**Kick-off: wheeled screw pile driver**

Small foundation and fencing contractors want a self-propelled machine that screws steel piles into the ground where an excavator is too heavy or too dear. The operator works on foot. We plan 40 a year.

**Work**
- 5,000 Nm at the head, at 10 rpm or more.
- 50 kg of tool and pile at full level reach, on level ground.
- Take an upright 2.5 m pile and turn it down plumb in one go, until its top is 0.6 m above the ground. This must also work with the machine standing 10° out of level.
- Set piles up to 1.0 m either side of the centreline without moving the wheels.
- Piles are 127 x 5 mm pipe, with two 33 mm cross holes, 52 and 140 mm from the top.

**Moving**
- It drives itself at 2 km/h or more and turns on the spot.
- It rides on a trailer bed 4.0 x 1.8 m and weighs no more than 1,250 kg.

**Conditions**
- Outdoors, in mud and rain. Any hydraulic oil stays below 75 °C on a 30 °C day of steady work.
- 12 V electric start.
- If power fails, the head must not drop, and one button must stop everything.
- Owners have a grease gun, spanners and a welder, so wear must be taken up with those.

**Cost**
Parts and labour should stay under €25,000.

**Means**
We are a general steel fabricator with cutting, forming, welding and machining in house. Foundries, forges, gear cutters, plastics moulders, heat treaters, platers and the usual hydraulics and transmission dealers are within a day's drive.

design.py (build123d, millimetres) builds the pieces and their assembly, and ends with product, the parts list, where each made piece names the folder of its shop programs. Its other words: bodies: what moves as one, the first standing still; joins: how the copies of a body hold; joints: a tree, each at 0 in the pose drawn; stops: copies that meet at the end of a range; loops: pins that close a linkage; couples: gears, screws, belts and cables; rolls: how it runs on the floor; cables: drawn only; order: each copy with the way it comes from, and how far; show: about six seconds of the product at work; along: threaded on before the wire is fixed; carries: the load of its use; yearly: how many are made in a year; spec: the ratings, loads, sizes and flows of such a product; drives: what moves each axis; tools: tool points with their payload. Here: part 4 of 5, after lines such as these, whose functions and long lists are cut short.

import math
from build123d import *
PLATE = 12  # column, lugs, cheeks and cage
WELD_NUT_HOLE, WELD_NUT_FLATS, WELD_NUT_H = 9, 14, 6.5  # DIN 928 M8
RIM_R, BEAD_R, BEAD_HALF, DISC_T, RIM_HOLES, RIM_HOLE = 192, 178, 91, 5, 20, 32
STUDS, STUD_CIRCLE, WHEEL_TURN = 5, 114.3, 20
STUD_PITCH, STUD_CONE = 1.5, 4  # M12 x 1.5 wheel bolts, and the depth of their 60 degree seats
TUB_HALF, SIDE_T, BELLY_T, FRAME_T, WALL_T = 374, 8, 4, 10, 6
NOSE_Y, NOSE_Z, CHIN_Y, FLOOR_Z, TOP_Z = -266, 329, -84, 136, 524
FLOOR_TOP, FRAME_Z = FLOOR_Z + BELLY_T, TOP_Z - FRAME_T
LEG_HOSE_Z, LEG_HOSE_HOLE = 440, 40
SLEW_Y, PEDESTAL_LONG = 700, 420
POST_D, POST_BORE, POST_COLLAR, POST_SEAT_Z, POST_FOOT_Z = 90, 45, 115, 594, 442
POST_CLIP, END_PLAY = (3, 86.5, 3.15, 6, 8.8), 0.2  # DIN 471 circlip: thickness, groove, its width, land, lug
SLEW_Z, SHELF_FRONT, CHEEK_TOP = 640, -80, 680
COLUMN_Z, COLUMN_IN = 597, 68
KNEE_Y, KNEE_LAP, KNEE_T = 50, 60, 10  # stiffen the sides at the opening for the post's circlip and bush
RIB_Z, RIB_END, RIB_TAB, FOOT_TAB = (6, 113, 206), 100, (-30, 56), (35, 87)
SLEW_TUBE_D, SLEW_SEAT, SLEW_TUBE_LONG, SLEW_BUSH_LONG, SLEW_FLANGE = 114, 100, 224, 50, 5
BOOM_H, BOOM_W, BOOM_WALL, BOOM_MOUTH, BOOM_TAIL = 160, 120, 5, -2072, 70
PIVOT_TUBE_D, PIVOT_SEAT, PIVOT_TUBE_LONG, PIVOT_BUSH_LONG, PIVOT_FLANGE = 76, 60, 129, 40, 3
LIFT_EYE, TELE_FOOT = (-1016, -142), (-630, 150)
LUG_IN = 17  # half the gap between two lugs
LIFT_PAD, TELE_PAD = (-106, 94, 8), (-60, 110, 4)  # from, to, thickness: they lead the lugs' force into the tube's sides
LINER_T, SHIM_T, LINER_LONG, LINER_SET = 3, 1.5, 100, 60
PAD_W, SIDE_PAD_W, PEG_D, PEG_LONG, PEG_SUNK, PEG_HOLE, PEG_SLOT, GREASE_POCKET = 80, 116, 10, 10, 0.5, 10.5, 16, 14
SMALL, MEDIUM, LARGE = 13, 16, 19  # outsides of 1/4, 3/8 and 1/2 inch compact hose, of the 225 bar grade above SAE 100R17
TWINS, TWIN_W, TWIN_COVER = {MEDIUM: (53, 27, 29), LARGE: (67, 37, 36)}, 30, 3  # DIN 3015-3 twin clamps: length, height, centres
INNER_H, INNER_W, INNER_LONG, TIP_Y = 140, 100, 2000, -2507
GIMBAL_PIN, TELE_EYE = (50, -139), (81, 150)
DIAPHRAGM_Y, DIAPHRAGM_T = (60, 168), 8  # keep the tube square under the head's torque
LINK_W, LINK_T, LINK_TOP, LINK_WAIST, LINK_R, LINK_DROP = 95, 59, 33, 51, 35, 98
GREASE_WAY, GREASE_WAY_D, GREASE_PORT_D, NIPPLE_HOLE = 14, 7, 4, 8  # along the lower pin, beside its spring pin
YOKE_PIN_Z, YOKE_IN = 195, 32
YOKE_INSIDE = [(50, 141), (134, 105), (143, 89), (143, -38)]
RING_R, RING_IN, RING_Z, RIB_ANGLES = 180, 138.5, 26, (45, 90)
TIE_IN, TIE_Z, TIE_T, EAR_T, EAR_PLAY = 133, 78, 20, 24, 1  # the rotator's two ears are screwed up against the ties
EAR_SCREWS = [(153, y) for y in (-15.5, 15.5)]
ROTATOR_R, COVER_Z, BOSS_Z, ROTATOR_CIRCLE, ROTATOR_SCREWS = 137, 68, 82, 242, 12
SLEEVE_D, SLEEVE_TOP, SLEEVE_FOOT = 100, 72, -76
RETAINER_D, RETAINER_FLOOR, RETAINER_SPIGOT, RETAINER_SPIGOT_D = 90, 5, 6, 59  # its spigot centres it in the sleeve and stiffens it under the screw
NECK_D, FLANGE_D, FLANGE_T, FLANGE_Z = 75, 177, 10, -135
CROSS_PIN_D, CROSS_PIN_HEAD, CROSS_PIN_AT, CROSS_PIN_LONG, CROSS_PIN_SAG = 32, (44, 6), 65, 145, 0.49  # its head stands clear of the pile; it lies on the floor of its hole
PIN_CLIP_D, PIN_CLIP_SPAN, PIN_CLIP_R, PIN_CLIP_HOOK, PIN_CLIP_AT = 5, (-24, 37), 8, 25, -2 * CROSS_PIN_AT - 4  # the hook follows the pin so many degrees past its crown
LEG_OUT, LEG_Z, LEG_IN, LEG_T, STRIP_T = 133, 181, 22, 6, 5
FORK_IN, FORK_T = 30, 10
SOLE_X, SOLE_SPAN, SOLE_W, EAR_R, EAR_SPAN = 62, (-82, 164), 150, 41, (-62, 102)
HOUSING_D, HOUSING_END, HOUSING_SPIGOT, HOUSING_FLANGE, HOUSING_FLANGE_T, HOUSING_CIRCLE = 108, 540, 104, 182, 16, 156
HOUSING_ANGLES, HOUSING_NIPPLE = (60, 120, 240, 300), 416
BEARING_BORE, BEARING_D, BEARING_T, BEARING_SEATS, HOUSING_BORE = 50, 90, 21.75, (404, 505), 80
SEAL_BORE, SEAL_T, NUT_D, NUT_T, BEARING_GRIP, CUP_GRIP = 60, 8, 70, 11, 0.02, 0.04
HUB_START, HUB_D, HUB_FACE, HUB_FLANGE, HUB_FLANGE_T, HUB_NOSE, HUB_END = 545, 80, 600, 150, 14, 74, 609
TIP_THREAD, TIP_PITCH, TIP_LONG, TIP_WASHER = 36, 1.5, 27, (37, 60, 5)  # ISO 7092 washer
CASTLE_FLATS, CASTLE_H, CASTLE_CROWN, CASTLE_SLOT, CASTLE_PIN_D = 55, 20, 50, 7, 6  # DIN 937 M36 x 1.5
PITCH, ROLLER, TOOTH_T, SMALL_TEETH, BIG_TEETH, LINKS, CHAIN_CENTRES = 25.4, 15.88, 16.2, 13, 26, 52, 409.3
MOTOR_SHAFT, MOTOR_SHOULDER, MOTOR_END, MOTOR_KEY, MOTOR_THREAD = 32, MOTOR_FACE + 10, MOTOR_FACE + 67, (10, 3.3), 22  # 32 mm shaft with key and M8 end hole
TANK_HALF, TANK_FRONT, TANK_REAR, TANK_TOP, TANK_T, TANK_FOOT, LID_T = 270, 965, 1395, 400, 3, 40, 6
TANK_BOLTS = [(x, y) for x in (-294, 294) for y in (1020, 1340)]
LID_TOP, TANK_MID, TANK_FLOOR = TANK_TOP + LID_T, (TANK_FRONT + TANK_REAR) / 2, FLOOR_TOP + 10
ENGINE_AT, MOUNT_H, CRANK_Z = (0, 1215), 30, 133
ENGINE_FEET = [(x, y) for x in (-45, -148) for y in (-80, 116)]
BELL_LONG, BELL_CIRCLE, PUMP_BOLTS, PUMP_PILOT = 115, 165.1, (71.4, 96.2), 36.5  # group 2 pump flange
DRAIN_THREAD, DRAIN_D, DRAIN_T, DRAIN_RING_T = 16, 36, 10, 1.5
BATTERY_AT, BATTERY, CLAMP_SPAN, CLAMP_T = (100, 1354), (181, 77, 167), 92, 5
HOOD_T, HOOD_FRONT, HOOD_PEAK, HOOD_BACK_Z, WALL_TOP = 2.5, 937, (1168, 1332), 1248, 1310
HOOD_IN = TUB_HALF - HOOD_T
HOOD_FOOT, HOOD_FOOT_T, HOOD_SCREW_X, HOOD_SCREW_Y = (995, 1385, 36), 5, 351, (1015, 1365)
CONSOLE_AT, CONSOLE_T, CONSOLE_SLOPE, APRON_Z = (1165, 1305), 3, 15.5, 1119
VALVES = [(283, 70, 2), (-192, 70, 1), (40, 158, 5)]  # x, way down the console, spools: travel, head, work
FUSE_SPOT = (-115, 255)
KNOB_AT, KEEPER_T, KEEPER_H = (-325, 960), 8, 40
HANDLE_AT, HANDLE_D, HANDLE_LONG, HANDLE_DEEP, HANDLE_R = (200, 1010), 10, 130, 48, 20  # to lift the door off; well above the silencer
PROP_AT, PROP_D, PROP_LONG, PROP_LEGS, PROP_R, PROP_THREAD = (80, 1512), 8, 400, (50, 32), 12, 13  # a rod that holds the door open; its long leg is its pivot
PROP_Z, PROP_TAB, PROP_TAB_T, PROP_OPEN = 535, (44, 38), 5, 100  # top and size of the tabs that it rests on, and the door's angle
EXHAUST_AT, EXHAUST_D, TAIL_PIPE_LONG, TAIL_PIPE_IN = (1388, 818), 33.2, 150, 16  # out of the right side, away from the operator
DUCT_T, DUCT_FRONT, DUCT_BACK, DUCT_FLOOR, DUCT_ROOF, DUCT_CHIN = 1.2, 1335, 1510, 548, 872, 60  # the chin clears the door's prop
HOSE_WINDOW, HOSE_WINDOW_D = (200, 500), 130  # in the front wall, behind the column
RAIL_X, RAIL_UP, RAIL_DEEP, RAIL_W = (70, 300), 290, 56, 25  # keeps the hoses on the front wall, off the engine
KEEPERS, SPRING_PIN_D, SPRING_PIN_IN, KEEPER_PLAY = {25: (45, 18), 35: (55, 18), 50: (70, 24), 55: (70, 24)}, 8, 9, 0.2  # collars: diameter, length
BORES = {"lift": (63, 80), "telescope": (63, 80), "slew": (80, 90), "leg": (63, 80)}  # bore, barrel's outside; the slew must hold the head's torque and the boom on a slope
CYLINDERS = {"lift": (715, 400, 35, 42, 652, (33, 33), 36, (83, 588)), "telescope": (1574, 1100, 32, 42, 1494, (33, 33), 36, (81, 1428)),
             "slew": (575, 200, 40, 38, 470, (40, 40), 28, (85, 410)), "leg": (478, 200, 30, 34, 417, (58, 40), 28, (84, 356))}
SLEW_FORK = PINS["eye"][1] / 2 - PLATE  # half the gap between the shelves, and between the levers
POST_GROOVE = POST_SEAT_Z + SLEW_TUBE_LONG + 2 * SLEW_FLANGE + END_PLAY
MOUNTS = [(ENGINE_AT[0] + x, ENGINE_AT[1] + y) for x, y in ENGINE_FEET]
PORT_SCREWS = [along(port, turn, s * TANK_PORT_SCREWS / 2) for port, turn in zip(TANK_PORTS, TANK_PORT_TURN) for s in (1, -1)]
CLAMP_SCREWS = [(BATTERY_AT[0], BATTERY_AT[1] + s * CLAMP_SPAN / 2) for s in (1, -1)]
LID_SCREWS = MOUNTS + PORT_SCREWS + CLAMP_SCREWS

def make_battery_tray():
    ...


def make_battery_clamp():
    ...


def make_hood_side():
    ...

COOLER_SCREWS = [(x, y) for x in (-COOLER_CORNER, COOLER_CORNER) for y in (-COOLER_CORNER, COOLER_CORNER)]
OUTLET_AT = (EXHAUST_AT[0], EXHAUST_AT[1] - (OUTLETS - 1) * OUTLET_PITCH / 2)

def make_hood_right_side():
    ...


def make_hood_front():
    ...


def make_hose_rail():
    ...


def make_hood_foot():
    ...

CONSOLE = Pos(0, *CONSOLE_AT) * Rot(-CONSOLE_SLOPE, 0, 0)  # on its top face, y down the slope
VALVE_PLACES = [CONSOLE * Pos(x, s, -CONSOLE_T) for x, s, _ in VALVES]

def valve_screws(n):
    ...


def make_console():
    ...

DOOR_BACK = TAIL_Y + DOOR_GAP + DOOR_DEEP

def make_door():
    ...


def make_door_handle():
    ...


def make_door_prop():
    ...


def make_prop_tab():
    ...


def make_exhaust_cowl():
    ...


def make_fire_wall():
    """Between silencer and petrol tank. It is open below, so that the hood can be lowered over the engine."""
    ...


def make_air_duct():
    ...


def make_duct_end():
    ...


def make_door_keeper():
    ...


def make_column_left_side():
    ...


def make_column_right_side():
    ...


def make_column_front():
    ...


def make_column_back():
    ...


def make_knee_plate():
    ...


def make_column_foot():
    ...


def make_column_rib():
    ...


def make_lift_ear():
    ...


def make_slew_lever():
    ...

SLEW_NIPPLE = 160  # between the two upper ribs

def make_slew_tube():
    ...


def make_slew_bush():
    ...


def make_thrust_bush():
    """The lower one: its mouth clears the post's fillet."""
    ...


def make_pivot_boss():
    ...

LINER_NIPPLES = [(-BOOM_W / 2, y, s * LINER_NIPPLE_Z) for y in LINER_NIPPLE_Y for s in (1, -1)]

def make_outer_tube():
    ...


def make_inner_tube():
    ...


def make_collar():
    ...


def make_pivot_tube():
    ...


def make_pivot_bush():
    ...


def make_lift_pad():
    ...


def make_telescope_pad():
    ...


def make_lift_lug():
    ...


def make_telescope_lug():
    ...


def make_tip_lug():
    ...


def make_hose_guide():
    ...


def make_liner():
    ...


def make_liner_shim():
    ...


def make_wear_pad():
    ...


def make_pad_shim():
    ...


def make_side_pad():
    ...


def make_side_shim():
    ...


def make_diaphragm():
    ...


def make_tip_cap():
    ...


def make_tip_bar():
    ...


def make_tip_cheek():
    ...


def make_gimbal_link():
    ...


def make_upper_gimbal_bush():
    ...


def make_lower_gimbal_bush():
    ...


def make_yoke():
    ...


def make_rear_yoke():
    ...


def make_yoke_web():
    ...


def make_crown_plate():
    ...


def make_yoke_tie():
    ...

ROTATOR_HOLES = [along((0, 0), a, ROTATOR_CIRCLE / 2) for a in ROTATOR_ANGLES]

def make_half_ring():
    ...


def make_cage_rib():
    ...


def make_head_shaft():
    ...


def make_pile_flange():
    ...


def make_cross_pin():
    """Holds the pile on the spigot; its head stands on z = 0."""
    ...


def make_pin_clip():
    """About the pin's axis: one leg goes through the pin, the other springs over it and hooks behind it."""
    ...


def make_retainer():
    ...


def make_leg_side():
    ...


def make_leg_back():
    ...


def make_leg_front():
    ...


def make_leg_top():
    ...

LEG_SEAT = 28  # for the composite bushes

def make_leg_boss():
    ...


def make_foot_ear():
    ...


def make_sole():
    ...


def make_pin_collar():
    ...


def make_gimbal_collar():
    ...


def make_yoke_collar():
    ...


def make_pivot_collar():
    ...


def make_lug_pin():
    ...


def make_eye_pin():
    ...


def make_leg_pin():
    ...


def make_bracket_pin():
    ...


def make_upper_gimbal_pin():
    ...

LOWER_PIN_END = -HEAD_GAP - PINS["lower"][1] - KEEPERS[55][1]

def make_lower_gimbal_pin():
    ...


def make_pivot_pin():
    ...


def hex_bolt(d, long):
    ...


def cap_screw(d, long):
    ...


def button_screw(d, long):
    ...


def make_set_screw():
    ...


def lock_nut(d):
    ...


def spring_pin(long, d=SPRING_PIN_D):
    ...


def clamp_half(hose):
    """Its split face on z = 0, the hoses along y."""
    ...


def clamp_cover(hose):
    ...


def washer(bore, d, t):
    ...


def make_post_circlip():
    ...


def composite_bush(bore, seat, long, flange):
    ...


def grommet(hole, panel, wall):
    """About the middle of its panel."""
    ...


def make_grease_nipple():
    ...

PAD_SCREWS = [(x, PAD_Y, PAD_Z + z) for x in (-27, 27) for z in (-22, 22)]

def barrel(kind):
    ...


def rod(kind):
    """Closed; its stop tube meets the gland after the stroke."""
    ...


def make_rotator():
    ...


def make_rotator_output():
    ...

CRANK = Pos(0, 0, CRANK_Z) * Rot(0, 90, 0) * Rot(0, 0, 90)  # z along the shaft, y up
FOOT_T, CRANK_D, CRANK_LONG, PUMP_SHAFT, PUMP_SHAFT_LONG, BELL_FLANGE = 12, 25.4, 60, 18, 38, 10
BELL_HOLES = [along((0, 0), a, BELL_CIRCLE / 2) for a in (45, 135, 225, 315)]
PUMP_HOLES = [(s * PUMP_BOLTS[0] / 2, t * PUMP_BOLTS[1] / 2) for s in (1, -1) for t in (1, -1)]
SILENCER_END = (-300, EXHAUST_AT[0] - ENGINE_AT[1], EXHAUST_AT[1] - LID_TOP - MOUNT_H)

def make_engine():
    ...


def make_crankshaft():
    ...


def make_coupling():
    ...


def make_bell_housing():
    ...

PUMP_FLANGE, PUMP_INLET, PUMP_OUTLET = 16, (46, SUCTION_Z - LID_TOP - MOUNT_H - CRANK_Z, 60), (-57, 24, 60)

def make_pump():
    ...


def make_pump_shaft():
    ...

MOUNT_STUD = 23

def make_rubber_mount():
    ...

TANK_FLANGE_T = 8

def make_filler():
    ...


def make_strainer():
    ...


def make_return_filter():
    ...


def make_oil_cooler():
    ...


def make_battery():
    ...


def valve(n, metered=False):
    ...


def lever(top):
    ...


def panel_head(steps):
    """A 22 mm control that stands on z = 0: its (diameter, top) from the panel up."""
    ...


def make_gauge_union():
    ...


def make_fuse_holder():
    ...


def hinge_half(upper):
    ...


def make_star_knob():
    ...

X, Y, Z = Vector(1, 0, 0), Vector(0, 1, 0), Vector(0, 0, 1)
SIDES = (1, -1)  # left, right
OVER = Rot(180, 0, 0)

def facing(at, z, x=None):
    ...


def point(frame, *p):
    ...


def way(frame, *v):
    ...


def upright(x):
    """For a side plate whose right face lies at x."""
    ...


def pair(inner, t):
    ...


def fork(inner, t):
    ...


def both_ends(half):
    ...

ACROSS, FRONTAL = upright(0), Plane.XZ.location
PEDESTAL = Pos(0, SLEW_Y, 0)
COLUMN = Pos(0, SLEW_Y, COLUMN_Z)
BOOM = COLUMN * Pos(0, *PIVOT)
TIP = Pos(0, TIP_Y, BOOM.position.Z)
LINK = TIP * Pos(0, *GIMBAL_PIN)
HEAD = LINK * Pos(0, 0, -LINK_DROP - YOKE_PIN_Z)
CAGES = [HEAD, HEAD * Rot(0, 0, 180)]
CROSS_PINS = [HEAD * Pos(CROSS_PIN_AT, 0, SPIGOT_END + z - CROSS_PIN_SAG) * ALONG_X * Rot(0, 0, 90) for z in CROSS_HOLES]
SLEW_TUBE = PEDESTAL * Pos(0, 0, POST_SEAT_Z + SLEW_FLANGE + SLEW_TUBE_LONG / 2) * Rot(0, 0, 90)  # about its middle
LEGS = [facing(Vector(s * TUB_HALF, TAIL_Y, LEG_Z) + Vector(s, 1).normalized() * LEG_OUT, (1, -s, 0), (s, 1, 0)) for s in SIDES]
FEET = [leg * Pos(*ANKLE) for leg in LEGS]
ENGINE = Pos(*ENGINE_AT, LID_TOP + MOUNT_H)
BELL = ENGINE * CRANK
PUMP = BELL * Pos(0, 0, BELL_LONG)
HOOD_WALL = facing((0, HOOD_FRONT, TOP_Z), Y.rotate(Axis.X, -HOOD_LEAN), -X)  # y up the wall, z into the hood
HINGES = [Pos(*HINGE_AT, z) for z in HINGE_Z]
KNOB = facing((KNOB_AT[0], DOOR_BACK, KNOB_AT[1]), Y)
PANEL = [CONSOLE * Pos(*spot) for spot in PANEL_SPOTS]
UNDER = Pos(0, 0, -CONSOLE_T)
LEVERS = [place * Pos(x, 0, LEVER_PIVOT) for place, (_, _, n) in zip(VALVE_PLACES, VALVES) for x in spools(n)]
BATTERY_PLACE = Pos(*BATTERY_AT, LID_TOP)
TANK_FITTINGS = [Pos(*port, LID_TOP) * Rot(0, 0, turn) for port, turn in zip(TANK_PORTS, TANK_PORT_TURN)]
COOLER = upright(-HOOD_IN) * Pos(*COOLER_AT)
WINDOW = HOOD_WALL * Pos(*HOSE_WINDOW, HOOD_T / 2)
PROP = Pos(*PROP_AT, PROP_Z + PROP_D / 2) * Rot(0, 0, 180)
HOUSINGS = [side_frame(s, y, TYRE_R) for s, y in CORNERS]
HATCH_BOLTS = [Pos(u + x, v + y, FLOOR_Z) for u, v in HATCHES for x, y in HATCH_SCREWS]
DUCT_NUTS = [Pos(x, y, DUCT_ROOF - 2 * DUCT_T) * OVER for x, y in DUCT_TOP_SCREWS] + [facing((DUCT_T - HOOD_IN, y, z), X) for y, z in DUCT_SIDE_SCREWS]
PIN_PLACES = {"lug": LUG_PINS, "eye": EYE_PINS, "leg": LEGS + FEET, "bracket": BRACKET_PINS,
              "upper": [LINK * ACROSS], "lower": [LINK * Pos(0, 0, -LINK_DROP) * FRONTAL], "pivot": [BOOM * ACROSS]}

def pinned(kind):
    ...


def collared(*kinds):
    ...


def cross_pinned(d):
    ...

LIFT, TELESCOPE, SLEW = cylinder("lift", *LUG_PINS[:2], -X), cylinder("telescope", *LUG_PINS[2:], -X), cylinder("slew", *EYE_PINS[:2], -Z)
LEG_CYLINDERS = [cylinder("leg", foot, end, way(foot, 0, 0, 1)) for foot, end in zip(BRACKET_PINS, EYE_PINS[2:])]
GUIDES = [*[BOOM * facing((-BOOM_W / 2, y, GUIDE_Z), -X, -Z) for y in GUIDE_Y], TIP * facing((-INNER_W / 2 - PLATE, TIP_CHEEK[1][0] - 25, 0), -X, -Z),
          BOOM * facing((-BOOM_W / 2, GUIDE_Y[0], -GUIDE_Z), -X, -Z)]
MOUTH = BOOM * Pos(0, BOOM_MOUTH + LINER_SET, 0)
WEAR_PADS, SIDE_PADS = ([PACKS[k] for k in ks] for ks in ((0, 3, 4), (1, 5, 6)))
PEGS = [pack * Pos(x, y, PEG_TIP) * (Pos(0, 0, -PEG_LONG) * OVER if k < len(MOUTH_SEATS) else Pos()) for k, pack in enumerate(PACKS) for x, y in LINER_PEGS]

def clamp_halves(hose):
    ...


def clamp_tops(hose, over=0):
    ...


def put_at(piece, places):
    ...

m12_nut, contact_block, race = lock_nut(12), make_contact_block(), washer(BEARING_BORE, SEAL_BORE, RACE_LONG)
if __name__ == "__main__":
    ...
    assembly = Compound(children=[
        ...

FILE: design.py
        *put_at(button_screw(10, 25), [Pos(x, y, FLOOR_Z) * OVER for x, y in TANK_BOLTS]),  # Tank bolt
        *put_at(lock_nut(10), [Pos(x, y, FLOOR_TOP + TANK_T) for x, y in TANK_BOLTS]),  # Tank nut
        TANK_FITTINGS[0] * make_filler(),  # Filler-1
        TANK_FITTINGS[1] * make_strainer(),  # Strainer-1
        TANK_FITTINGS[2] * make_return_filter(),  # Return filter-1
        *put_at(cap_screw(8, 25), [Pos(x, y, LID_TOP + TANK_FLANGE_T) for x, y in PORT_SCREWS]),  # Port screw
        *put_at(make_rubber_mount(), [Pos(x, y, LID_TOP) for x, y in MOUNTS]),  # Engine mount
        *put_at(lock_nut(8), [ENGINE * Pos(x, y, FOOT_T) for x, y in ENGINE_FEET]),  # Engine nut
        ENGINE * make_engine(),  # Engine-1
        BELL * make_crankshaft(),  # Crankshaft-1
        BELL * make_coupling(),  # Coupling-1
        BELL * make_bell_housing(),  # Bell housing-1
        *put_at(cap_screw(8, 20), [BELL * Pos(x, y, BELL_FLANGE) for x, y in BELL_HOLES]),  # Bell screw
        PUMP * make_pump(),  # Pump-1
        PUMP * make_pump_shaft(),  # Pump shaft-1
        *put_at(cap_screw(8, 30), [PUMP * Pos(x, y, PUMP_FLANGE) for x, y in PUMP_HOLES]),  # Pump screw
        BATTERY_PLACE * make_battery_tray(),  # Battery tray-1
        BATTERY_PLACE * make_battery(),  # Battery-1
        BATTERY_PLACE * Pos(0, 0, BATTERY[2]) * make_battery_clamp(),  # Battery clamp-1
        *put_at(cap_screw(8, 200), [Pos(x, y, LID_TOP + BATTERY[2] + CLAMP_T) for x, y in CLAMP_SCREWS]),  # Battery screw

        upright(HOOD_IN) * make_hood_side(),  # Hood side-1
        upright(-TUB_HALF) * make_hood_right_side(),  # Hood right side-1
        HOOD_WALL * make_hood_front(),  # Hood front-1
        WINDOW * grommet(HOSE_WINDOW_D, HOOD_T, 4),  # Window grommet-1
        HOOD_WALL * Pos(0, RAIL_UP, HOOD_T) * make_hose_rail(),  # Hose rail-1
        make_console(),  # Console-1
        *put_at(make_hood_foot(), [Pos(0, 0, TOP_Z), Pos(0, sum(HOOD_SCREW_Y), TOP_Z) * Rot(0, 0, 180)]),  # Hood foot
        *put_at(hex_bolt(8, 16), [Pos(s * HOOD_SCREW_X, y, TOP_Z + HOOD_FOOT_T) for s in SIDES for y in HOOD_SCREW_Y]),  # Hood bolt
        Pos(0, 0, KNOB_AT[1]) * make_door_keeper(),  # Door keeper-1
        Pos(0, DOOR_BACK, 0) * FRONTAL * make_door(),  # Door-1
        *put_at(make_door_handle(), [facing((s * HANDLE_AT[0], DOOR_BACK + HANDLE_DEEP, HANDLE_AT[1] - HANDLE_LONG / 2), Y, Z) for s in SIDES]),  # Door handle
        *put_at(make_prop_tab(), [Pos(PROP_AT[0] - x, PROP_AT[1], PROP_Z - PROP_TAB_T) for x in (0, PROP_LONG)]),  # Prop tab
        PROP * make_door_prop(),  # Door prop-1
        PROP * Pos(0, 0, PROP_THREAD - 2 - PROP_LEGS[0]) * OVER * lock_nut(8),  # Prop nut-1
        Pos(-TUB_HALF, *OUTLET_AT) * make_exhaust_cowl(),  # Exhaust cowl-1
        make_fire_wall(),  # Fire wall-1
        make_air_duct(),  # Air duct-1
        make_duct_end(),  # Duct end-1
        *put_at(button_screw(8, 12), [p * OVER * Pos(0, 0, DUCT_T + t) for p, t in zip(DUCT_NUTS, (DUCT_T, DUCT_T, HOOD_T, HOOD_T))]),  # Duct screw
        ENGINE * facing(SILENCER_END, -X) * Pos(0, 0, -TAIL_PIPE_IN) * washer(EXHAUST_D - 6, EXHAUST_D, TAIL_PIPE_LONG),  # Tail pipe-1
        COOLER * make_oil_cooler(),  # Oil cooler-1
        *put_at(button_screw(8, 16), [COOLER * Pos(x, y, -HOOD_T) * OVER for x, y in COOLER_SCREWS]),  # Cooler screw
        *put_at(hinge_half(upper=False), HINGES),  # Hinge pin
        *put_at(hinge_half(upper=True), HINGES),  # Hinge socket
        KNOB * make_star_knob(),  # Star knob-1
        VALVE_PLACES[0] * valve(VALVES[0][2]),  # Travel valve-1
        VALVE_PLACES[1] * valve(VALVES[1][2]),  # Head valve-1
        VALVE_PLACES[2] * valve(VALVES[2][2], metered=True),  # Work valve-1
        *put_at(lever(97), LEVERS[:2]),  # Travel lever
        LEVERS[2] * lever(97),  # Head lever-1
        *put_at(lever(72), LEVERS[3:]),  # Work lever
        *put_at(button_screw(8, 16), [place * Pos(x, y, CONSOLE_T) for place, (_, _, n) in zip(VALVE_PLACES, VALVES) for x, y in valve_screws(n)]),  # Valve screw
        PANEL[0] * panel_head([(30, 11), (20, 20), (40, 39)]),  # Stop button-1
        PANEL[1] * panel_head([(30, 12), (16, 30)]),  # Key switch-1
        PANEL[2] * panel_head([(44, 8), (30, 32)]),  # Isolator knob-1
        PANEL[3] * panel_head([(63, 28)]),  # Gauge-1
        PANEL[4] * panel_head([(30, 10), (12, 22), (38, 40)]),  # Throttle knob-1
        PANEL[0] * UNDER * contact_block,  # Stop contacts-1
        PANEL[1] * UNDER * contact_block,  # Key contacts-1
        PANEL[2] * UNDER * contact_block,  # Isolator-1
        PANEL[3] * UNDER * make_gauge_union(),  # Gauge union-1
        PANEL[4] * UNDER * make_gauge_union(),  # Throttle control-1
        CONSOLE * Pos(*FUSE_SPOT) * UNDER * make_fuse_holder(),  # Fuse holder-1
        CONSOLE * Pos(*FUSE_SPOT) * button_screw(8, 20),  # Fuse screw-1

        COLUMN * upright(COLUMN_IN) * make_column_left_side(),  # Column left side-1
        COLUMN * upright(-COLUMN_IN - PLATE) * make_column_right_side(),  # Column right side-1
        COLUMN * make_column_front(),  # Column front-1
        COLUMN * make_column_back(),  # Column back-1
        *put_at(make_knee_plate(), [COLUMN * p for p in pair(COLUMN_IN - KNEE_T, KNEE_T)]),  # Knee plate
        COLUMN * Pos(0, 0, RIB_Z[0]) * make_column_foot(),  # Column foot-1
        *put_at(make_column_rib(), [COLUMN * Pos(0, 0, z) for z in RIB_Z[1:]]),  # Column rib
        *put_at(make_lift_ear(), [COLUMN * p for p in pair(LUG_IN, PLATE)]),  # Lift ear
        *put_at(make_slew_lever(), [Pos(0, SLEW_Y, SLEW_Z) * p for p in fork(SLEW_FORK, PLATE)]),  # Slew lever
        *put_at(make_pivot_boss(), [BOOM * ACROSS * p for p in both_ends(COLUMN_IN)]),  # Pivot boss
        SLEW_TUBE * Pos(0, 0, -SLEW_TUBE_LONG / 2) * make_slew_tube(),  # Slew tube-1
        SLEW_TUBE * both_ends(SLEW_TUBE_LONG / 2)[0] * make_slew_bush(),  # Slew bush-1
        SLEW_TUBE * both_ends(SLEW_TUBE_LONG / 2)[1] * make_thrust_bush(),  # Thrust bush-1
        *put_at(make_grease_nipple(), [SLEW_TUBE * facing((SLEW_TUBE_D / 2, 0, SLEW_NIPPLE - SLEW_TUBE_LONG / 2), X), BOOM * facing((0, PIVOT_TUBE_D / 2, 0), Y),
                                       LINK * facing((0, LINK_T / 2, 0), Y), *[BOOM * facing(p, -X) * Pos(0, 0, 1) for p in LINER_NIPPLES],
                                       *[h * facing((0, HOUSING_D / 2, HOUSING_NIPPLE), Y) for h in HOUSINGS],
                                       pinned("lower")[0] * Pos(0, -GREASE_WAY, LOWER_PIN_END) * OVER]),  # Grease nipple
        PEDESTAL * Pos(0, 0, POST_GROOVE) * make_post_circlip(),  # Post circlip-1

        BOOM * make_outer_tube(),  # Outer tube-1
        BOOM * Pos(0, BOOM_MOUTH, 0) * FRONTAL * make_collar(),  # Collar-1
        BOOM * upright(-PIVOT_TUBE_LONG / 2) * make_pivot_tube(),  # Pivot tube-1
        *put_at(make_pivot_bush(), [BOOM * ACROSS * p for p in both_ends(PIVOT_TUBE_LONG / 2)]),  # Pivot bush
        BOOM * Pos(0, LIFT_EYE[0], -BOOM_H / 2 - LIFT_PAD[2]) * make_lift_pad(),  # Lift pad-1
        BOOM * Pos(0, TELE_FOOT[0], BOOM_H / 2) * make_telescope_pad(),  # Telescope pad-1
        *put_at(make_lift_lug(), [BOOM * Pos(0, *LIFT_EYE) * p for p in pair(LUG_IN, PLATE)]),  # Lift lug
        *put_at(make_telescope_lug(), [BOOM * Pos(0, *TELE_FOOT) * p for p in pair(LUG_IN, PLATE)]),  # Telescope lug
        *put_at(make_hose_guide(), GUIDES),  # Hose guide
        *put_at(clamp_half(LARGE), clamp_halves(LARGE)),  # Large clamp half
        *put_at(clamp_cover(LARGE), clamp_tops(LARGE)),  # Large clamp cover
        *put_at(hex_bolt(8, 50), clamp_tops(LARGE, TWIN_COVER)),  # Large clamp bolt
        *put_at(clamp_half(MEDIUM), clamp_halves(MEDIUM)),  # Small clamp half
        *put_at(clamp_cover(MEDIUM), clamp_tops(MEDIUM)),  # Small clamp cover
        *put_at(hex_bolt(8, 40), clamp_tops(MEDIUM, TWIN_COVER)),  # Small clamp bolt
        MOUTH * make_liner_shim(),  # Liner shim-1
        MOUTH * make_liner(),  # Liner-1
        *put_at(make_pad_shim(), WEAR_PADS),  # Pad shim
        *put_at(make_wear_pad(), [p * Pos(0, 0, SHIM_T) for p in WEAR_PADS]),  # Wear pad
        *put_at(make_side_shim(), SIDE_PADS),  # Side shim
        *put_at(make_side_pad(), [p * Pos(0, 0, SHIM_T) for p in SIDE_PADS]),  # Side pad
        *put_at(make_set_screw(), PEGS),  # Liner peg
        TIP * make_inner_tube(),  # Inner tube-1
        *put_at(make_diaphragm(), [TIP * Pos(0, y + DIAPHRAGM_T, 0) * FRONTAL for y in DIAPHRAGM_Y]),  # Diaphragm
        TIP * FRONTAL * make_tip_cap(),  # Tip cap-1
        TIP * Pos(0, PLATE, 0) * FRONTAL * make_tip_bar(),  # Tip bar-1
        *put_at(make_tip_cheek(), [TIP * p for p in pair(INNER_W / 2, PLATE)]),  # Tip cheek
        *put_at(make_tip_lug(), [TIP * Pos(0, *TELE_EYE) * p for p in pair(LUG_IN, PLATE)]),  # Tip lug

        LINK * FRONTAL * make_gimbal_link(),  # Gimbal link-1

        *put_at(make_upper_gimbal_bush(), [PIN_PLACES["upper"][0] * Rot(0, 0, 90) * p for p in both_ends(LINK_W / 2)]),  # Upper gimbal bush
        *put_at(make_lower_gimbal_bush(), [PIN_PLACES["lower"][0] * Rot(0, 0, 90) * p for p in both_ends(LINK_T / 2)]),  # Lower gimbal bush
        HEAD * FRONTAL * Pos(0, 0, YOKE_IN) * make_yoke(),  # Yoke-1
        HEAD * FRONTAL * Pos(0, 0, -YOKE_IN - PLATE) * make_rear_yoke(),  # Rear yoke-1
        *put_at(make_yoke_web(), [c * FRONTAL for c in CAGES]),  # Yoke web
        HEAD * Pos(0, 0, YOKE_INSIDE[0][1]) * make_crown_plate(),  # Crown plate-1
        *put_at(make_yoke_tie(), [c * Pos(0, 0, TIE_Z) for c in CAGES]),  # Yoke tie
        *put_at(make_half_ring(), [c * p for c in CAGES for p in fork(RING_Z, PLATE)]),  # Half ring
        *put_at(make_cage_rib(), [c * Rot(0, 0, a) * FRONTAL * Pos(0, 0, -PLATE / 2) for c in CAGES for a in RIB_ANGLES]),  # Cage rib
        HEAD * make_rotator(),  # Rotator-1
        HEAD * make_rotator_output(),  # Rotator output-1
        *put_at(button_screw(10, 70), [HEAD * p * Pos(x, y) for p in both_ends(BOSS_Z) for x, y in ROTATOR_HOLES]),  # Rotator screw
        *put_at(cap_screw(16, 45), [c * Pos(x, y, TIE_Z - EAR_T) * OVER for c in CAGES for x, y in EAR_SCREWS]),  # Ear screw
        HEAD * make_head_shaft(),  # Head shaft-1
        HEAD * Pos(0, 0, FLANGE_Z) * make_pile_flange(),  # Pile flange-1
        *put_at(make_cross_pin(), CROSS_PINS),  # Cross pin
        *put_at(make_pin_clip(), [p * Pos(0, 0, PIN_CLIP_AT) for p in CROSS_PINS]),  # Pin clip
        HEAD * Pos(0, 0, SLEEVE_TOP) * make_retainer(),  # Retainer-1
        HEAD * Pos(0, 0, SLEEVE_TOP + RETAINER_FLOOR) * cap_screw(12, 30),  # Retainer screw-1

        *put_at(make_leg_side(), [leg * p for leg in LEGS for p in fork(LEG_IN, LEG_T)]),  # Leg side
        *put_at(make_leg_back(), LEGS),  # Leg back
        *put_at(make_leg_front(), LEGS),  # Leg front
        *put_at(make_leg_top(), LEGS),  # Leg top
        *put_at(make_leg_boss(), [p * Pos(0, 0, -LEG_IN - LEG_T) for p in LEGS + FEET]),  # Leg boss
        *put_at(composite_bush(25, LEG_SEAT, 21.5, 35), [boss * p for boss in LEGS + FEET for p in both_ends(LEG_IN + LEG_T)]),  # Leg bush
        *put_at(make_foot_ear(), [foot * p for foot in FEET for p in fork(FORK_IN, FORK_T)]),  # Foot ear
        *put_at(make_sole(), [foot * Pos(0, sum(SOLE_SPAN) / 2, 0) * upright(SOLE_X) for foot in FEET]),  # Sole

        LIFT[0] * barrel("lift"),  # Lift barrel-1
        LIFT[1] * rod("lift"),  # Lift rod-1
        TELESCOPE[0] * barrel("telescope"),  # Telescope barrel-1
        TELESCOPE[1] * rod("telescope"),  # Telescope rod-1
        SLEW[0] * barrel("slew"),  # Slew barrel-1
        SLEW[1] * rod("slew"),  # Slew rod-1
        *put_at(barrel("leg"), [c[0] for c in LEG_CYLINDERS]),  # Leg barrel
        *put_at(rod("leg"), [c[1] for c in LEG_CYLINDERS]),  # Leg rod
        *put_at(make_lug_pin(), pinned("lug")),  # Lug pin
        *put_at(make_eye_pin(), pinned("eye")),  # Eye pin
        *put_at(make_leg_pin(), pinned("leg")),  # Leg pin
        *put_at(make_bracket_pin(), pinned("bracket")),  # Bracket pin
        *put_at(make_upper_gimbal_pin(), pinned("upper")),  # Upper gimbal pin
        *put_at(make_lower_gimbal_pin(), pinned("lower")),  # Lower gimbal pin
        *put_at(make_pivot_pin(), pinned("pivot")),  # Pivot pin
        *put_at(make_pin_collar(), collared("lug", "eye", "leg", "bracket")),  # Pin collar
        *put_at(spring_pin(KEEPERS[25][0]), cross_pinned(25)),  # Spring pin
        *put_at(make_gimbal_collar(), collared("upper")),  # Gimbal collar
        *put_at(make_yoke_collar(), collared("lower")),  # Yoke collar
        *put_at(spring_pin(KEEPERS[35][0]), cross_pinned(35)),  # Gimbal spring pin
        *put_at(make_pivot_collar(), collared("pivot")),  # Pivot collar
        *put_at(spring_pin(KEEPERS[50][0]), cross_pinned(50) + cross_pinned(55)),  # Pivot spring pin
    ])

# ---- Pieces

PAINT, S355, S235, C45, CRMO = "light grey paint", "structural steel S355", "mild steel S235", "steel C45", "alloy steel 42CrMo4"
CASE, DC01, GALVANISED = "case-hardening steel 16MnCr5", "steel DC01", "galvanised steel DX51D"


def made(material, finish, names):
    return {name: {"folder": name.lower().replace(" ", "_"), "material": material, "finish": finish} for name in names.split(", ")}


def bought(name, grams, finish=PAINT, material="steel", **more):
    return {"bought": name, "material": material, "finish": finish, "grams": grams, **more}


def tapped(d, pitch, places, z0, z1, male=False):
    return [{"male": male, "d": d, "pitch": pitch, "from": [x, y, z0], "to": [x, y, z1]} for x, y in places]


def cylinder_unit(kind, valve_name, barrel_grams, rod_grams):
    _, stroke, rod_d = CYLINDERS[kind][:3]
    name = f"hydraulic cylinder {BORES[kind][0]}/{rod_d} x {stroke}, bushed eyes with grease nipples for 25 mm pins, 180 bar, with {valve_name}"
    return {f"{kind.capitalize()} barrel": bought(name, barrel_grams), f"{kind.capitalize()} rod": bought(name, rod_grams, "chrome")}


def valve_unit(kind, n, grams, name):
    return {f"{kind} valve": bought(name, grams, material="cast iron", threads=tapped(8, 1.25, valve_screws(n), 0, -18)), f"{kind} lever": bought(name, 70)}


def panel_switch(head, back, name, head_grams, back_grams, colour):
    return {head: bought(name, head_grams, colour, "PA6", threads=PANEL_THREAD), back: bought(name, back_grams, "black plastic", "PA6", threads=PANEL_NUT)}


MIDDLE, PIPE_PITCH = [(0, 0)], 25.4 / 11
PANEL_THREAD, PANEL_NUT = tapped(22, 1.5, MIDDLE, 0, -18, male=True), tapped(22, 1.5, MIDDLE, 0, -16)
WHEEL_NAME = "wheel 14 x 7, 5 bolts on 114.3, with bar-lug tyre 640 x 195"
BEARING_NAME = "taper roller bearing 30210, 50 x 90 x 21.75"
MOTOR_NAME = "orbital hydraulic motor 315 cm3 with spring brake (release port, 20 bar) and drain port, SAE A flange, 32 mm keyed shaft, 600 Nm, 690 Nm peak"
SUPPORT_NAME = "sealed deep groove ball bearing 6210-2RS, 50 x 90 x 20"
ROTATOR_NAME = "flat orbital hydraulic motor (rotator) 2300 cm3, two mounting ears, hollow output with involute spline NF E22-141 65 x 24 x 2.5, 5000 Nm at its crossover relief of 160 bar"
ENGINE_NAME = ("air-cooled petrol engine 13 kW, 34 Nm, with 12 V starter, 20 A charging coil with regulator-rectifier and 25 A fuse, "
               "fuel solenoid, automatic choke, air shroud and side silencer, 25.4 mm shaft")
PUMP_NAME = "gear pump, group 2, 8.4 cm3, 250 bar, with flanged elbows"
TRAVEL_VALVE_NAME = "monoblock directional valve, 2 spring-centred motor spools (A and B to tank when centred) with lever, 40 l/min, relief at 180 bar, carry-over sleeve"
HEAD_VALVE_NAME = "monoblock directional valve, 1 spring-centred spool with lever, 40 l/min, relief at 180 bar, open centre to tank"
WORK_VALVE_NAME = ("sectional directional valve, 5 spring-centred, pressure-compensated spools with lever and flow limiters, 40 l/min, "
                   "section relief at 160 bar, inlet compensator with carry-over")
THROTTLE_NAME = "vernier throttle control for a 22 mm panel hole, with Bowden cable"
HINGE_NAME = "weld-on lift-off hinge, barrel 14, 80 long"
STANDARD = {"Deck washer": "ISO7089 M10", "Deck screw": "ISO7380 M10x20", "Housing nut": "ISO7040 M12", "Jack screw": "ISO4017 M12x50", "Jack nut": "ISO4035 M12",
            "Motor bolt": "ISO4017 M12x50", "Motor nut": "ISO7040 M12", "Brake valve screw": "ISO4762 M8x50",
            "Shaft bolt": "ISO4762 M8x90", "Support bolt": "ISO4017 M10x20", "Hatch screw": "ISO7380 M8x16", "Duct screw": "ISO7380 M8x12",
            "Guard screw": "ISO7380 M8x10", "Tank bolt": "ISO7380 M10x25", "Tank nut": "ISO7040 M10", "Port screw": "ISO4762 M8x25", "Engine nut": "ISO7040 M8",
            "Bell screw": "ISO4762 M8x20", "Pump screw": "ISO4762 M8x30", "Battery screw": "ISO4762 M8x200", "Hood bolt": "ISO4017 M8x16", "Valve screw": "ISO7380 M8x16",
            "Cooler screw": "ISO7380 M8x16", "Prop nut": "ISO7040 M8", "Fuse screw": "ISO7380 M8x20", "Large clamp bolt": "ISO4017 M8x50", "Small clamp bolt": "ISO4017 M8x40",
            "Rotator screw": "ISO7380 M10x70", "Ear screw": "ISO4762 M16x45", "Retainer screw": "ISO4762 M12x30"}
PIECES = {
    **made(S355, PAINT, "Belly, Tub side, Axle doubler, Rear wall, Corner gusset, Bulkhead, Bulkhead stay, Nose beam, Nose rib, Post beam, Top frame, Pedestal plate, "
           "Short gusset, Long gusset, Outer cheek, Inner cheek, Shelf, Leg bracket, Leg stop, Eye ring, Deck plate, Axle housing, Column left side, Column right side, "
           "Column front, Column back, Knee plate, Column foot, Column rib, Lift ear, Slew lever, Pivot boss, Slew tube, Outer tube, Collar, Pivot tube, Lift pad, "
           "Telescope pad, Lift lug, Telescope lug, Hose guide, Inner tube, Diaphragm, Tip cap, Tip bar, Tip cheek, Tip lug, Yoke, Rear yoke, Yoke web, Crown plate, Yoke tie, "
           "Half ring, Cage rib, Pile flange, Leg side, Leg back, Leg front, Leg top, Leg boss, Foot ear, Sole, Shaft washer, Jack block, "
           "Motor plate, Carrier web, Carrier flange, Support housing, Hatch cover, Pin collar, Gimbal collar, Yoke collar, Pivot collar"),
    **made(S235, PAINT, "Tank trough, Tank baffle, Tank end, Tank lid, Tank boss, Drain boss, Battery tray, Battery clamp, Hood side, Hood right side, "
           "Hood front, Hose rail, Console, Hood foot, Door keeper, Door, Door handle, Prop tab, Exhaust cowl"),
    **made(S235, "zinc steel", "Door prop"),
    **made(S235, "black paint", "Chain guard"),
    **made(DC01, "silver paint", "Fire wall, Air duct, Duct end"),  # silicone paint, for 600 degrees
    **made(GALVANISED, "zinc steel", "Liner shim, Pad shim, Side shim"),
    **made(C45, PAINT, "Hub cap, Retainer"),
    **made(CRMO, "zinc steel", "Lug pin, Eye pin, Leg pin, Bracket pin, Pivot pin, Cross pin"),
    **made(CRMO, "chrome", "Upper gimbal pin, Lower gimbal pin"),
    **made(CRMO, PAINT, "King post, Hub, Gimbal link, Head shaft"),
    **made(CRMO, "steel", "Axle, Sprocket shaft, Sprocket hub"),
    **made(CASE, "ground steel", "Upper gimbal bush, Lower gimbal bush"),
    **made("phosphor bronze", "bronze", "Slew bush, Thrust bush, Pivot bush"),
    **made("acetal (POM)", "white plastic", "Liner, Wear pad, Side pad"),
    **{name: {"bought": size} for name, size in STANDARD.items()},
    "Rim": bought(WHEEL_NAME, 8000),
    "Tyre": bought(WHEEL_NAME, 14000, "#a8a8a8 rubber", "rubber"),
    "Wheel bolt": bought("wheel bolt M12 x 1.5, 60 degree cone seat, 19 across flats", 36, "zinc steel", threads=tapped(12, STUD_PITCH, MIDDLE, -STUD_CONE, -DISC_T - HUB_FLANGE_T, male=True)),
    "Bearing cup": bought(BEARING_NAME, 178, "ground steel", "bearing steel 100Cr6"),
    "Bearing cone": bought(BEARING_NAME, 362, "ground steel", "bearing steel 100Cr6"),
    "Shaft seal": bought("rotary shaft seal 60 x 90 x 8, type A, nbr", 55, "black rubber", "rubber NBR"),
    "Ground ring": bought("hardened and ground inner ring IR 50 x 60 x 20", 135, "ground steel", "bearing steel 100Cr6"),
    "Support inner ring": bought(SUPPORT_NAME, 230, "ground steel", "bearing steel 100Cr6"),
    "Support outer ring": bought(SUPPORT_NAME, 230, "ground steel", "bearing steel 100Cr6"),
    "Support cap": bought("sealing end cap 90 x 8, steel with nbr", 50, "black rubber", "rubber NBR"),
    "Housing bolt": bought("cup square bolt DIN 603 M12 x 50, class 8.8", 62, "zinc steel", threads=tapped(12, 1.75, MIDDLE, -20, -50, male=True)),
    "Bearing nut": bought("self-locking bearing nut M50 x 1.5", 140, "steel", threads=tapped(BEARING_BORE, 1.5, MIDDLE, 0, NUT_T)),
    "Key": bought("parallel key DIN6885 B 14 x 9 x 50, steel C45", 49, "steel", C45),
    "Axle washer": bought("washer ISO 7092 36, 37 x 60 x 5, 300 HV", 69, "zinc steel"),
    "Castle nut": bought("thin castle nut DIN 937 M36 x 1.5, class 22H", 200, "zinc steel", threads=tapped(TIP_THREAD, TIP_PITCH, MIDDLE, 0, CASTLE_H - CASTLE_SLOT)),
    "Castle pin": bought(f"slotted spring pin ISO 8752 {CASTLE_PIN_D} x {CASTLE_CROWN}", 6.6, "blackened steel", "spring steel"),
    "Weld nut": bought("square weld nut DIN 928 M8", 7.5, material=S235, threads=tapped(8, 1.25, MIDDLE, 0, WELD_NUT_H)),
    "Axle sprocket": bought("weld-on plate wheel 16B-1, 26 teeth, bore 80", 3590, "blackened steel", C45),
    "Motor sprocket": bought("double sprocket for two 16B-1 chains, 13 teeth, bore 50 with keyway", 2100, "blackened steel", C45),
    "Chain": bought(f"roller chain 16B-1, simplex, {LINKS} pitches", 3570, "steel"),
    "Travel motor": bought(MOTOR_NAME, 15500, material="cast iron", threads=[
        {"male": False, "d": 8, "pitch": 1.25, "from": [x, y, z], "to": [x, y - 14, z]} for x, y, z in PAD_SCREWS]),
    "Travel motor shaft": bought(MOTOR_NAME, 2000, "steel", threads=tapped(8, 1.25, MIDDLE, MOTOR_END, MOTOR_END - MOTOR_THREAD)),
    "Brake valve": bought("flange-on motor valve: double overcentre, cross-port reliefs at 160 bar, shuttle for brake release, with O-rings", 1300, "zinc steel"),
    "Rotator": bought(ROTATOR_NAME, 42000, threads=tapped(10, 1.5, ROTATOR_HOLES, RING_Z - 1, 1 - RING_Z)),
    "Rotator output": bought(ROTATOR_NAME, 11000),
    "Engine": bought(ENGINE_NAME, 31000, "dark grey paint", "aluminium", threads=[
        {"male": False, "d": EXHAUST_D, "pitch": PIPE_PITCH, "from": SILENCER_END, "to": Vector(SILENCER_END) + X * (TAIL_PIPE_IN + 4)}] + [
        {"male": False, "d": 8, "pitch": 1.25, "from": point(CRANK, x, y, 0), "to": point(CRANK, x, y, -12)} for x, y in BELL_HOLES]),
    "Crankshaft": bought(ENGINE_NAME, 5000, "steel"),
    "Tail pipe": bought(f"steel pipe nipple R1 x {TAIL_PIPE_LONG}", 335, "steel", S235, threads=tapped(EXHAUST_D, PIPE_PITCH, MIDDLE, 0, TAIL_PIPE_IN + 2, male=True)),
    "Oil cooler": bought("air-blast oil cooler 0.11 kW/K at 30 l/min, with bypass valve and guarded fan 12 V 85 W, 1100 m3/h", 4500, "black paint", "aluminium",
                         threads=tapped(8, 1.25, COOLER_SCREWS, 0, 18)),
    "Coupling": bought("jaw coupling size 24, keyed bores 25.4 and 18", 600, "aluminium", "aluminium"),
    "Bell housing": bought("bell housing, 165.1 engine flange to group 2 pump", 1200, "aluminium", "aluminium", threads=tapped(8, 1.25, PUMP_HOLES, BELL_LONG, BELL_LONG - 16)),
    "Pump": bought(PUMP_NAME, 2900, "aluminium", "aluminium"),
    "Pump shaft": bought(PUMP_NAME, 450, "steel"),
    "Engine mount": bought("rubber buffer mount 40 x 30 M8, two studs 23 mm", 93, "black rubber", "rubber and steel",
                           threads=tapped(8, 1.25, MIDDLE, 0, -MOUNT_STUD, male=True) + tapped(8, 1.25, MIDDLE, MOUNT_H, MOUNT_H + MOUNT_STUD, male=True)),
    "Filler": bought("long-necked tank filler with breather cap, dipstick thermometer, basket and flange seal", 550, "zinc steel"),
    "Strainer": bought("tank-top suction strainer 125 micron, G1 side outlet, with flange seal", 600, "aluminium", "aluminium"),
    "Return filter": bought("tank-top return filter 25 micron, 60 l/min, with flange seal", 900, "aluminium", "aluminium"),
    "Drain plug": bought("screw plug DIN908 M16x1.5, steel, hexagon socket 8", 22.3, "zinc steel", S235, threads=tapped(DRAIN_THREAD, 1.5, MIDDLE, -2.25, -12, male=True)),
    "Drain ring": bought("flat sealing ring DIN 7603 16 x 20 x 1.5, copper, for M16", 1.44, "copper", "copper, annealed"),
    "Battery": bought("sealed lead-acid starter battery 12 V 18 Ah", 5800, "black plastic", "ABS"),
    **valve_unit("Travel", VALVES[0][2], 4600, TRAVEL_VALVE_NAME), **valve_unit("Head", VALVES[1][2], 3000, HEAD_VALVE_NAME),
    **valve_unit("Work", VALVES[2][2], 11500, WORK_VALVE_NAME),
    **panel_switch("Stop button", "Stop contacts", "latching mushroom stop switch 22 mm, one closing and two opening contacts, each for 10 A of motor load at 12 V", 35, 40, "red plastic"),
    **panel_switch("Key switch", "Key contacts", "key starter switch 22 mm, off (earths the ignition), run and start, 12 V 15 A", 45, 40, "black plastic"),
    **panel_switch("Isolator knob", "Isolator", "battery isolator switch 12 V 200 A", 40, 130, "red plastic"),
    "Gauge": bought("glycerine pressure gauge 63 mm, 250 bar, back entry", 200, "stainless steel", "stainless steel 304", threads=PANEL_THREAD),
    "Gauge union": bought("gauge union M22 x 1.5", 190, "zinc steel", threads=PANEL_NUT),
    "Throttle knob": bought(THROTTLE_NAME, 60, "black plastic", "PA6", threads=PANEL_THREAD),
    "Throttle control": bought(THROTTLE_NAME, 190, "zinc steel", threads=PANEL_NUT),
    "Fuse holder": bought("blade fuse holder with 15 A fuse", 30, "black plastic", "PA6", threads=tapped(8, 1.25, MIDDLE, 0, -20)),
    "Hinge pin": bought(HINGE_NAME, 57, material=S235),
    "Hinge socket": bought(HINGE_NAME, 35, material=S235),
    "Star knob": bought("seven-lobe hand knob 40 with M8 x 16 stud", 28, "black plastic", "PA6", threads=tapped(8, 1.25, MIDDLE, 0, -16, male=True)),
    "Liner peg": bought("self-locking nylon set screw M10 x 10, flat point", 0.8, "white plastic", "PA6", threads=tapped(PEG_D, 1.5, MIDDLE, 0, -PEG_LONG, male=True)),
    "Grease nipple": bought("straight ball-head grease nipple M8 x 1", 4, "zinc steel", threads=tapped(8, 1, MIDDLE, 0, -5.5, male=True)),
    **{f"{name} grommet": bought(f"open rubber grommet for a {hole} mm hole in {panel} mm plate", grams, "#808080 rubber", "rubber NBR")
       for name, hole, panel, grams in (("Wall", LEG_HOSE_HOLE, WALL_T, 8), ("Window", HOSE_WINDOW_D, HOOD_T, 35))},
    **{f"{size} clamp half": bought(f"half of a twin hose clamp DIN 3015-3 for 2 x {d} mm", grams, "#808080 plastic", "PP") for size, d, grams in (("Large", LARGE, 18), ("Small", MEDIUM, 10))},
    **{f"{size} clamp cover": bought(f"cover plate DIN 3015-3 for 2 x {d} mm", grams, "zinc steel") for size, d, grams in (("Large", LARGE, 44), ("Small", MEDIUM, 34))},
    "Leg bush": bought("flanged composite bush 25 x 28 x 21.5, flange 35", 25, "steel"),
    "Pin clip": bought(f"spring clip, {PIN_CLIP_D} mm wire, for {CROSS_PIN_D} mm pins", 23, "zinc steel", "spring steel"),
    "Post circlip": bought(f"shaft circlip DIN 471 {POST_D} x {POST_CLIP[0]}, groove {POST_CLIP[1]} x {POST_CLIP[2]}", 39, "blackened steel", "spring steel"),
    **{name: bought(f"slotted spring pin ISO 8752 {SPRING_PIN_D} x {KEEPERS[d][0]}", grams, "blackened steel", "spring steel")
       for name, d, grams in (("Spring pin", 25, 10), ("Gimbal spring pin", 35, 12.3), ("Pivot spring pin", 50, 15.6))},
    **cylinder_unit("lift", "counterbalance valve", 12000, 6500), **cylinder_unit("telescope", "lock valve, and a sealed relief at 48 bar on the piston side only", 24000, 11600),
    **cylinder_unit("slew", "end cushions, double lock valve and port reliefs, sealed at 120 bar on the piston side and 160 on the rod side", 7800, 7300), **cylinder_unit("leg", "end cushions, lock valve and two port elbows", 8200, 3700),
}

# ---- What moves as one


def copies(names, count=1, owner=0):
    """So many copies of each piece named: those of the first wheel, side or leg, or of a later one."""
    return [f"{name}-{owner * count + k + 1}" for name in names.split(", ") for k in range(count)]


def pin_set(pin_copy, k):
    return [pin_copy, f"Pin collar-{k}", f"Spring pin-{k}"]


def clamp_set(size, *ks):
    return [copy for k in ks for copy in copies(f"{size} clamp half", 2, k) + copies(f"{size} clamp cover, {size} clamp bolt", 1, k)]


HANDS = ("left", "right")
WHEELS = [f"{hand} {end} wheel" for hand in HANDS for end in ("front", "rear")]
LEVER_COPIES = copies("Travel lever", 2) + copies("Head lever") + copies("Work lever", 5)
LEVER_VALVES = 2 * ["Travel valve-1"] + ["Head valve-1"] + 5 * ["Work valve-1"]
LEVER_JOBS = [f"{job} lever" for job in ("right travel", "left travel", "head", "right leg", "telescope", "lift", "slew", "left leg")]
BOOM_GUIDES, NIPPLES = copies("Hose guide", 3) + ["Hose guide-5"], copies("Grease nipple", 12)
PEG_COPIES, YOKES = copies("Liner peg", len(PEGS)), copies("Rear yoke, Yoke")
BODIES = {
    "frame": ["Belly-1"],
    "column": copies("Column left side, Column right side, Column front, Column back, Column foot, Slew tube, Slew bush, Thrust bush, Grease nipple")
    + copies("Pivot pin, Pivot collar, Pivot spring pin") + copies("Column rib, Knee plate, Lift ear, Slew lever, Pivot boss", 2)
    + pin_set("Lug pin-1", 1) + pin_set("Eye pin-2", 6) + clamp_set("Large", 0) + clamp_set("Small", 0, 1),
    "outer boom": copies("Outer tube, Collar, Pivot tube, Lift pad, Telescope pad") + copies("Pivot bush, Lift lug, Telescope lug", 2) + BOOM_GUIDES
    + copies("Liner shim, Liner, Pad shim, Wear pad, Side shim, Side pad") + PEG_COPIES[:12]
    + ["Grease nipple-2"] + NIPPLES[3:7] + pin_set("Lug pin-2", 2) + pin_set("Lug pin-3", 3) + clamp_set("Large", 1, 2, 3) + clamp_set("Small", 2),
    "inner boom": copies("Inner tube, Tip cap, Tip bar, Upper gimbal pin, Gimbal collar, Gimbal spring pin") + copies("Diaphragm, Tip cheek, Tip lug", 2)
    + [copy for k in (1, 2) for copy in copies("Pad shim, Wear pad, Side shim, Side pad", 1, k)] + PEG_COPIES[12:]
    + ["Hose guide-4"] + pin_set("Lug pin-4", 4) + clamp_set("Large", 4),
    "link": ["Gimbal link-1", "Grease nipple-3"] + copies("Upper gimbal bush, Lower gimbal bush", 2),
    "cage": copies("Rotator, Crown plate, Lower gimbal pin, Yoke collar") + YOKES + ["Pivot spring pin-2", NIPPLES[11]] + copies("Yoke web, Yoke tie", 2)
    + copies("Half ring, Cage rib, Ear screw", 4) + copies("Rotator screw", 2 * ROTATOR_SCREWS),
    "output": copies("Rotator output, Head shaft, Pile flange, Retainer, Retainer screw") + copies("Cross pin, Pin clip", 2),
    **{f"{kind} {part}": [f"{kind.capitalize()} {part}-1"] for kind in ("slew", "lift", "telescope") for part in ("barrel", "rod")},
    **{wheel: copies("Axle, Ground ring, Bearing nut, Hub, Hub cap, Sprocket hub, Axle sprocket, Rim, Tyre", 1, k) + copies("Bearing cone, Axle washer, Castle nut, Castle pin", 2, k)
       + copies("Key", 4, k) + copies("Wheel bolt", STUDS, k) for k, wheel in enumerate(WHEELS)},
    **{body: members for k, hand in enumerate(HANDS) for body, members in {
        f"{hand} motor": copies("Travel motor shaft, Sprocket shaft, Motor sprocket, Support inner ring, Shaft washer, Shaft bolt", 1, k)
        + copies("Ground ring", 1, k + 4) + copies("Key", 1, k + 16),
        f"{hand} leg": copies("Leg back, Leg front, Leg top, Leg boss", 1, k) + copies("Leg side, Leg bush", 2, k) + copies("Leg boss", 1, k + 2)
        + copies("Leg bush, Eye ring", 2, k + 2) + pin_set(f"Eye pin-{k + 3}", k + 7),
        f"{hand} foot": copies("Sole", 1, k) + copies("Foot ear", 2, k) + pin_set(f"Leg pin-{k + 3}", k + 11),
        f"{hand} leg barrel": copies("Leg barrel", 1, k),
        f"{hand} leg rod": copies("Leg rod", 1, k)}.items()},
    "crankshaft": copies("Crankshaft, Coupling, Pump shaft"),
    "door": copies("Door, Door prop, Prop nut") + copies("Hinge socket, Door handle, Prop tab", 2),
    "knob": ["Star knob-1"],
    **{job: [copy] for job, copy in zip(LEVER_JOBS, LEVER_COPIES)},
}


def joined(kind, piece, others):
    return [[piece, other, kind] for other in others]


def welded(piece, others):
    return joined("weld", piece, others)


COLLAR_PLATES = (copies("Lift ear, Lift lug, Telescope lug, Tip lug, Shelf, Slew lever", 1, 1) + ["Eye ring-6", "Eye ring-8"]
                 + [f"{name}-{k}" for name in ("Leg bracket", "Foot ear", "Eye ring") for k in (2, 4)] + ["Tip cheek-2", "Rear yoke-1", "Pivot boss-2"])
COLLARS = copies("Pin collar", 14) + copies("Gimbal collar, Yoke collar, Pivot collar")
SPRING_PINS = copies("Spring pin", 14) + ["Gimbal spring pin-1", "Pivot spring pin-2", "Pivot spring pin-1"]
LOCKED_PINS = copies("Lug pin, Eye pin, Leg pin", 4) + copies("Bracket pin", 2) + copies("Upper gimbal pin, Lower gimbal pin, Pivot pin")
JOINS = [  # MAG fillet welds throughout
    *[j for piece in ("Belly-1", "Top frame-1") for j in welded(piece, copies("Tub side", 2) + ["Rear wall-1"])],
    *[j for k in range(2)
      for j in welded(f"Tub side-{k + 1}", copies("Bulkhead", 2) + copies("Rear wall, Nose beam, Post beam") + copies("Axle doubler", 2, k) + copies("Corner gusset", 1, k))],
    *welded("Belly-1", copies("Bulkhead, Bulkhead stay", 2) + ["Top frame-1"]), *welded("Bulkhead-1", copies("Bulkhead stay", 2)),
    *[[nut, "Belly-1", "weld"] for nut in copies("Weld nut", len(HATCH_BOLTS))],
    *[j for k in range(2) for piece in copies("Motor plate, Carrier flange", 1, k) for j in welded(piece, copies("Carrier web", 2, k))],
    *[[f"Carrier flange-{k + 1}", f"Support housing-{k + 1}", "weld"] for k in range(2)], *[[f"Sprocket hub-{k + 1}", f"Axle sprocket-{k + 1}", "weld"] for k in range(4)],
    *welded("Fire wall-1", ["Hood right side-1"] + copies("Weld nut", 2, 6)), *welded("Air duct-1", ["Duct end-1"] + copies("Weld nut", 2, 7)),
    *welded("Top frame-1", copies("Nose beam, Pedestal plate, Outer cheek, Inner cheek")), *welded("Nose beam-1", copies("Nose rib", 2)),
    *welded("Post beam-1", copies("Pedestal plate, King post")),
    *[j for piece in copies("Pedestal plate, King post") for j in welded(piece, copies("Short gusset", 2) + copies("Long gusset", 4))],
    *welded("Pedestal plate-1", ["King post-1"]),
    *[j for cheek in copies("Outer cheek, Inner cheek") for j in welded(cheek, copies("Shelf", 2))],
    *welded("Rear wall-1", copies("Leg bracket", 4) + copies("Corner gusset", 2)), *[j for k in range(2) for j in welded(f"Leg stop-{k + 1}", copies("Leg bracket", 2, k))],
    *[[ring, plate, "weld"] for ring, plate in zip(copies("Eye ring", 8), copies("Leg bracket, Leg side", 4))],
    *[[collar, plate, "weld"] for collar, plate in zip(COLLARS, COLLAR_PLATES)], *[[f"Jack block-{k + 1}", f"Axle doubler-{k + 1}", "weld"] for k in range(4)],
    *[j for piece in copies("Tank trough, Tank lid") for j in welded(piece, copies("Tank end", 2))], *welded("Tank trough-1", copies("Drain boss, Tank baffle")),
    *welded("Tank lid-1", copies("Tank trough, Battery tray") + copies("Tank boss", len(LID_SCREWS)) + copies("Drain boss", 3)[1:]),
    *[j for k, side in enumerate(copies("Hood side, Hood right side")) for j in welded(side, copies("Hood front, Console") + copies("Hood foot", 1, k))],
    *welded("Hood side-1", copies("Hinge pin", 2)), *welded("Hood right side-1", copies("Door keeper, Exhaust cowl")), *welded("Hood front-1", ["Hose rail-1"]),
    *welded("Door-1", copies("Hinge socket, Door handle, Prop tab", 2)), *joined("rests", "Door prop-1", copies("Prop tab", 2)),
    *[j for k, side in enumerate(copies("Column left side, Column right side"))
      for j in welded(side, copies("Column front, Column back, Column foot") + copies("Column rib", 2) + copies("Knee plate, Pivot boss", 1, k))],
    *welded("Column back-1", copies("Knee plate", 2) + ["Column front-1"]), *welded("Column rib-2", copies("Knee plate", 2)),
    *welded("Slew tube-1", ["Column foot-1"] + copies("Column rib", 2)),
    *welded("Column front-1", copies("Lift ear", 2)), *welded("Column right side-1", copies("Slew lever", 2)),
    *welded("Outer tube-1", copies("Collar, Pivot tube, Lift pad, Telescope pad") + BOOM_GUIDES),
    *welded("Lift pad-1", copies("Lift lug", 2)), *welded("Telescope pad-1", copies("Telescope lug", 2)),
    *welded("Inner tube-1", copies("Tip cap, Tip bar") + copies("Diaphragm, Tip cheek, Tip lug", 2)), *welded("Tip cheek-2", ["Hose guide-4"]),
    *[j for k in range(2) for j in welded(YOKES[k], copies("Yoke web, Yoke tie", 2) + ["Crown plate-1"] + copies("Half ring", 2, k))],
    *[j for k in range(2) for j in welded(f"Yoke web-{k + 1}", copies("Yoke tie", 1, k) + ["Crown plate-1"])],
    *[j for k in range(4) for j in welded(f"Half ring-{k + 1}", copies("Cage rib", 2, k // 2))],
    *welded("Head shaft-1", ["Pile flange-1"]),
    *[j for k in (1, 2) for j in ([f"Cross pin-{k}", "Head shaft-1", "rests"], [f"Pin clip-{k}", f"Cross pin-{k}", "snap"])],
    *[j for k in range(4) for j in welded(f"Leg side-{k + 1}", copies("Leg back, Leg front, Leg top, Leg boss", 1, k // 2) + copies("Leg boss", 1, k // 2 + 2))],
    *[j for k in range(2) for j in welded(f"Sole-{k + 1}", copies("Foot ear", 2, k))],
    *joined("press", "Slew tube-1", copies("Slew bush, Thrust bush")), *joined("press", "Pivot tube-1", copies("Pivot bush", 2)),
    *joined("press", "Gimbal link-1", copies("Upper gimbal bush, Lower gimbal bush", 2)),
    *[j for k in range(4) for j in joined("press", f"Leg boss-{k + 1}", copies("Leg bush", 2, k))],
    *[j for k in range(4) for j in joined("press", f"Axle housing-{k + 1}", copies("Bearing cup", 2, k) + copies("Shaft seal", 1, k) + copies("Shaft seal", 1, k + 4))],
    *[j for k in range(4) for j in joined("press", f"Axle-{k + 1}", copies("Bearing cone, Castle pin", 2, k) + copies("Ground ring, Hub, Sprocket hub", 1, k))],
    *[[f"Hub-{k + 1}", f"Hub cap-{k + 1}", "press"] for k in range(4)],
    *[j for k in range(2) for j in joined("press", f"Sprocket shaft-{k + 1}", copies("Support inner ring", 1, k) + copies("Ground ring", 1, k + 4))],
    *[[f"Support housing-{k + 1}", f"Support cap-{k + 1}", "press"] for k in range(2)],
    *[j for spring, *seats in zip(SPRING_PINS, COLLARS, LOCKED_PINS) for j in joined("press", spring, seats)], ["Post circlip-1", "King post-1", "snap"],
]

# ---- Joints

# The cylinders' own ends stop slew, lift and the lowered legs; their ranges are rounded inward, by under a degree
SLEW_RANGE, LIFT_RANGE, LEG_RANGE = [-35, 35], [-5, 50], [0, 97.5]
TELE_RANGE = [-TELESCOPE[2], CYLINDERS["telescope"][1] - TELESCOPE[2]]
UPPER_SWING, LOWER_SWING, FOOT_SWING, DOOR_SWING = [-89.2, 62.8], [-28.7, 28.7], [-16.9, 25.2], 192.5
KNOB_TURNS = 360 * 16 / 1.25


def hinge(name, on, moves, place, sense=1, **more):
    return {"name": name, "type": "hinge", "on": on, "moves": moves, "at": place.position, "axis": way(place, 0, 0, sense), **more}


def ram(name, kind, on, places):
    """The barrel swings on its pin, and the rod slides in it."""
    barrel_at, _, out = places
    return [hinge(f"{name} barrel", on, f"{name} barrel", barrel_at),
            {"name": f"{name} rod", "type": "slide", "on": f"{name} barrel", "moves": f"{name} rod", "at": barrel_at.position, "axis": way(barrel_at, 1, 0, 0),
             "range": [-out, CYLINDERS[kind][1] - out]}]
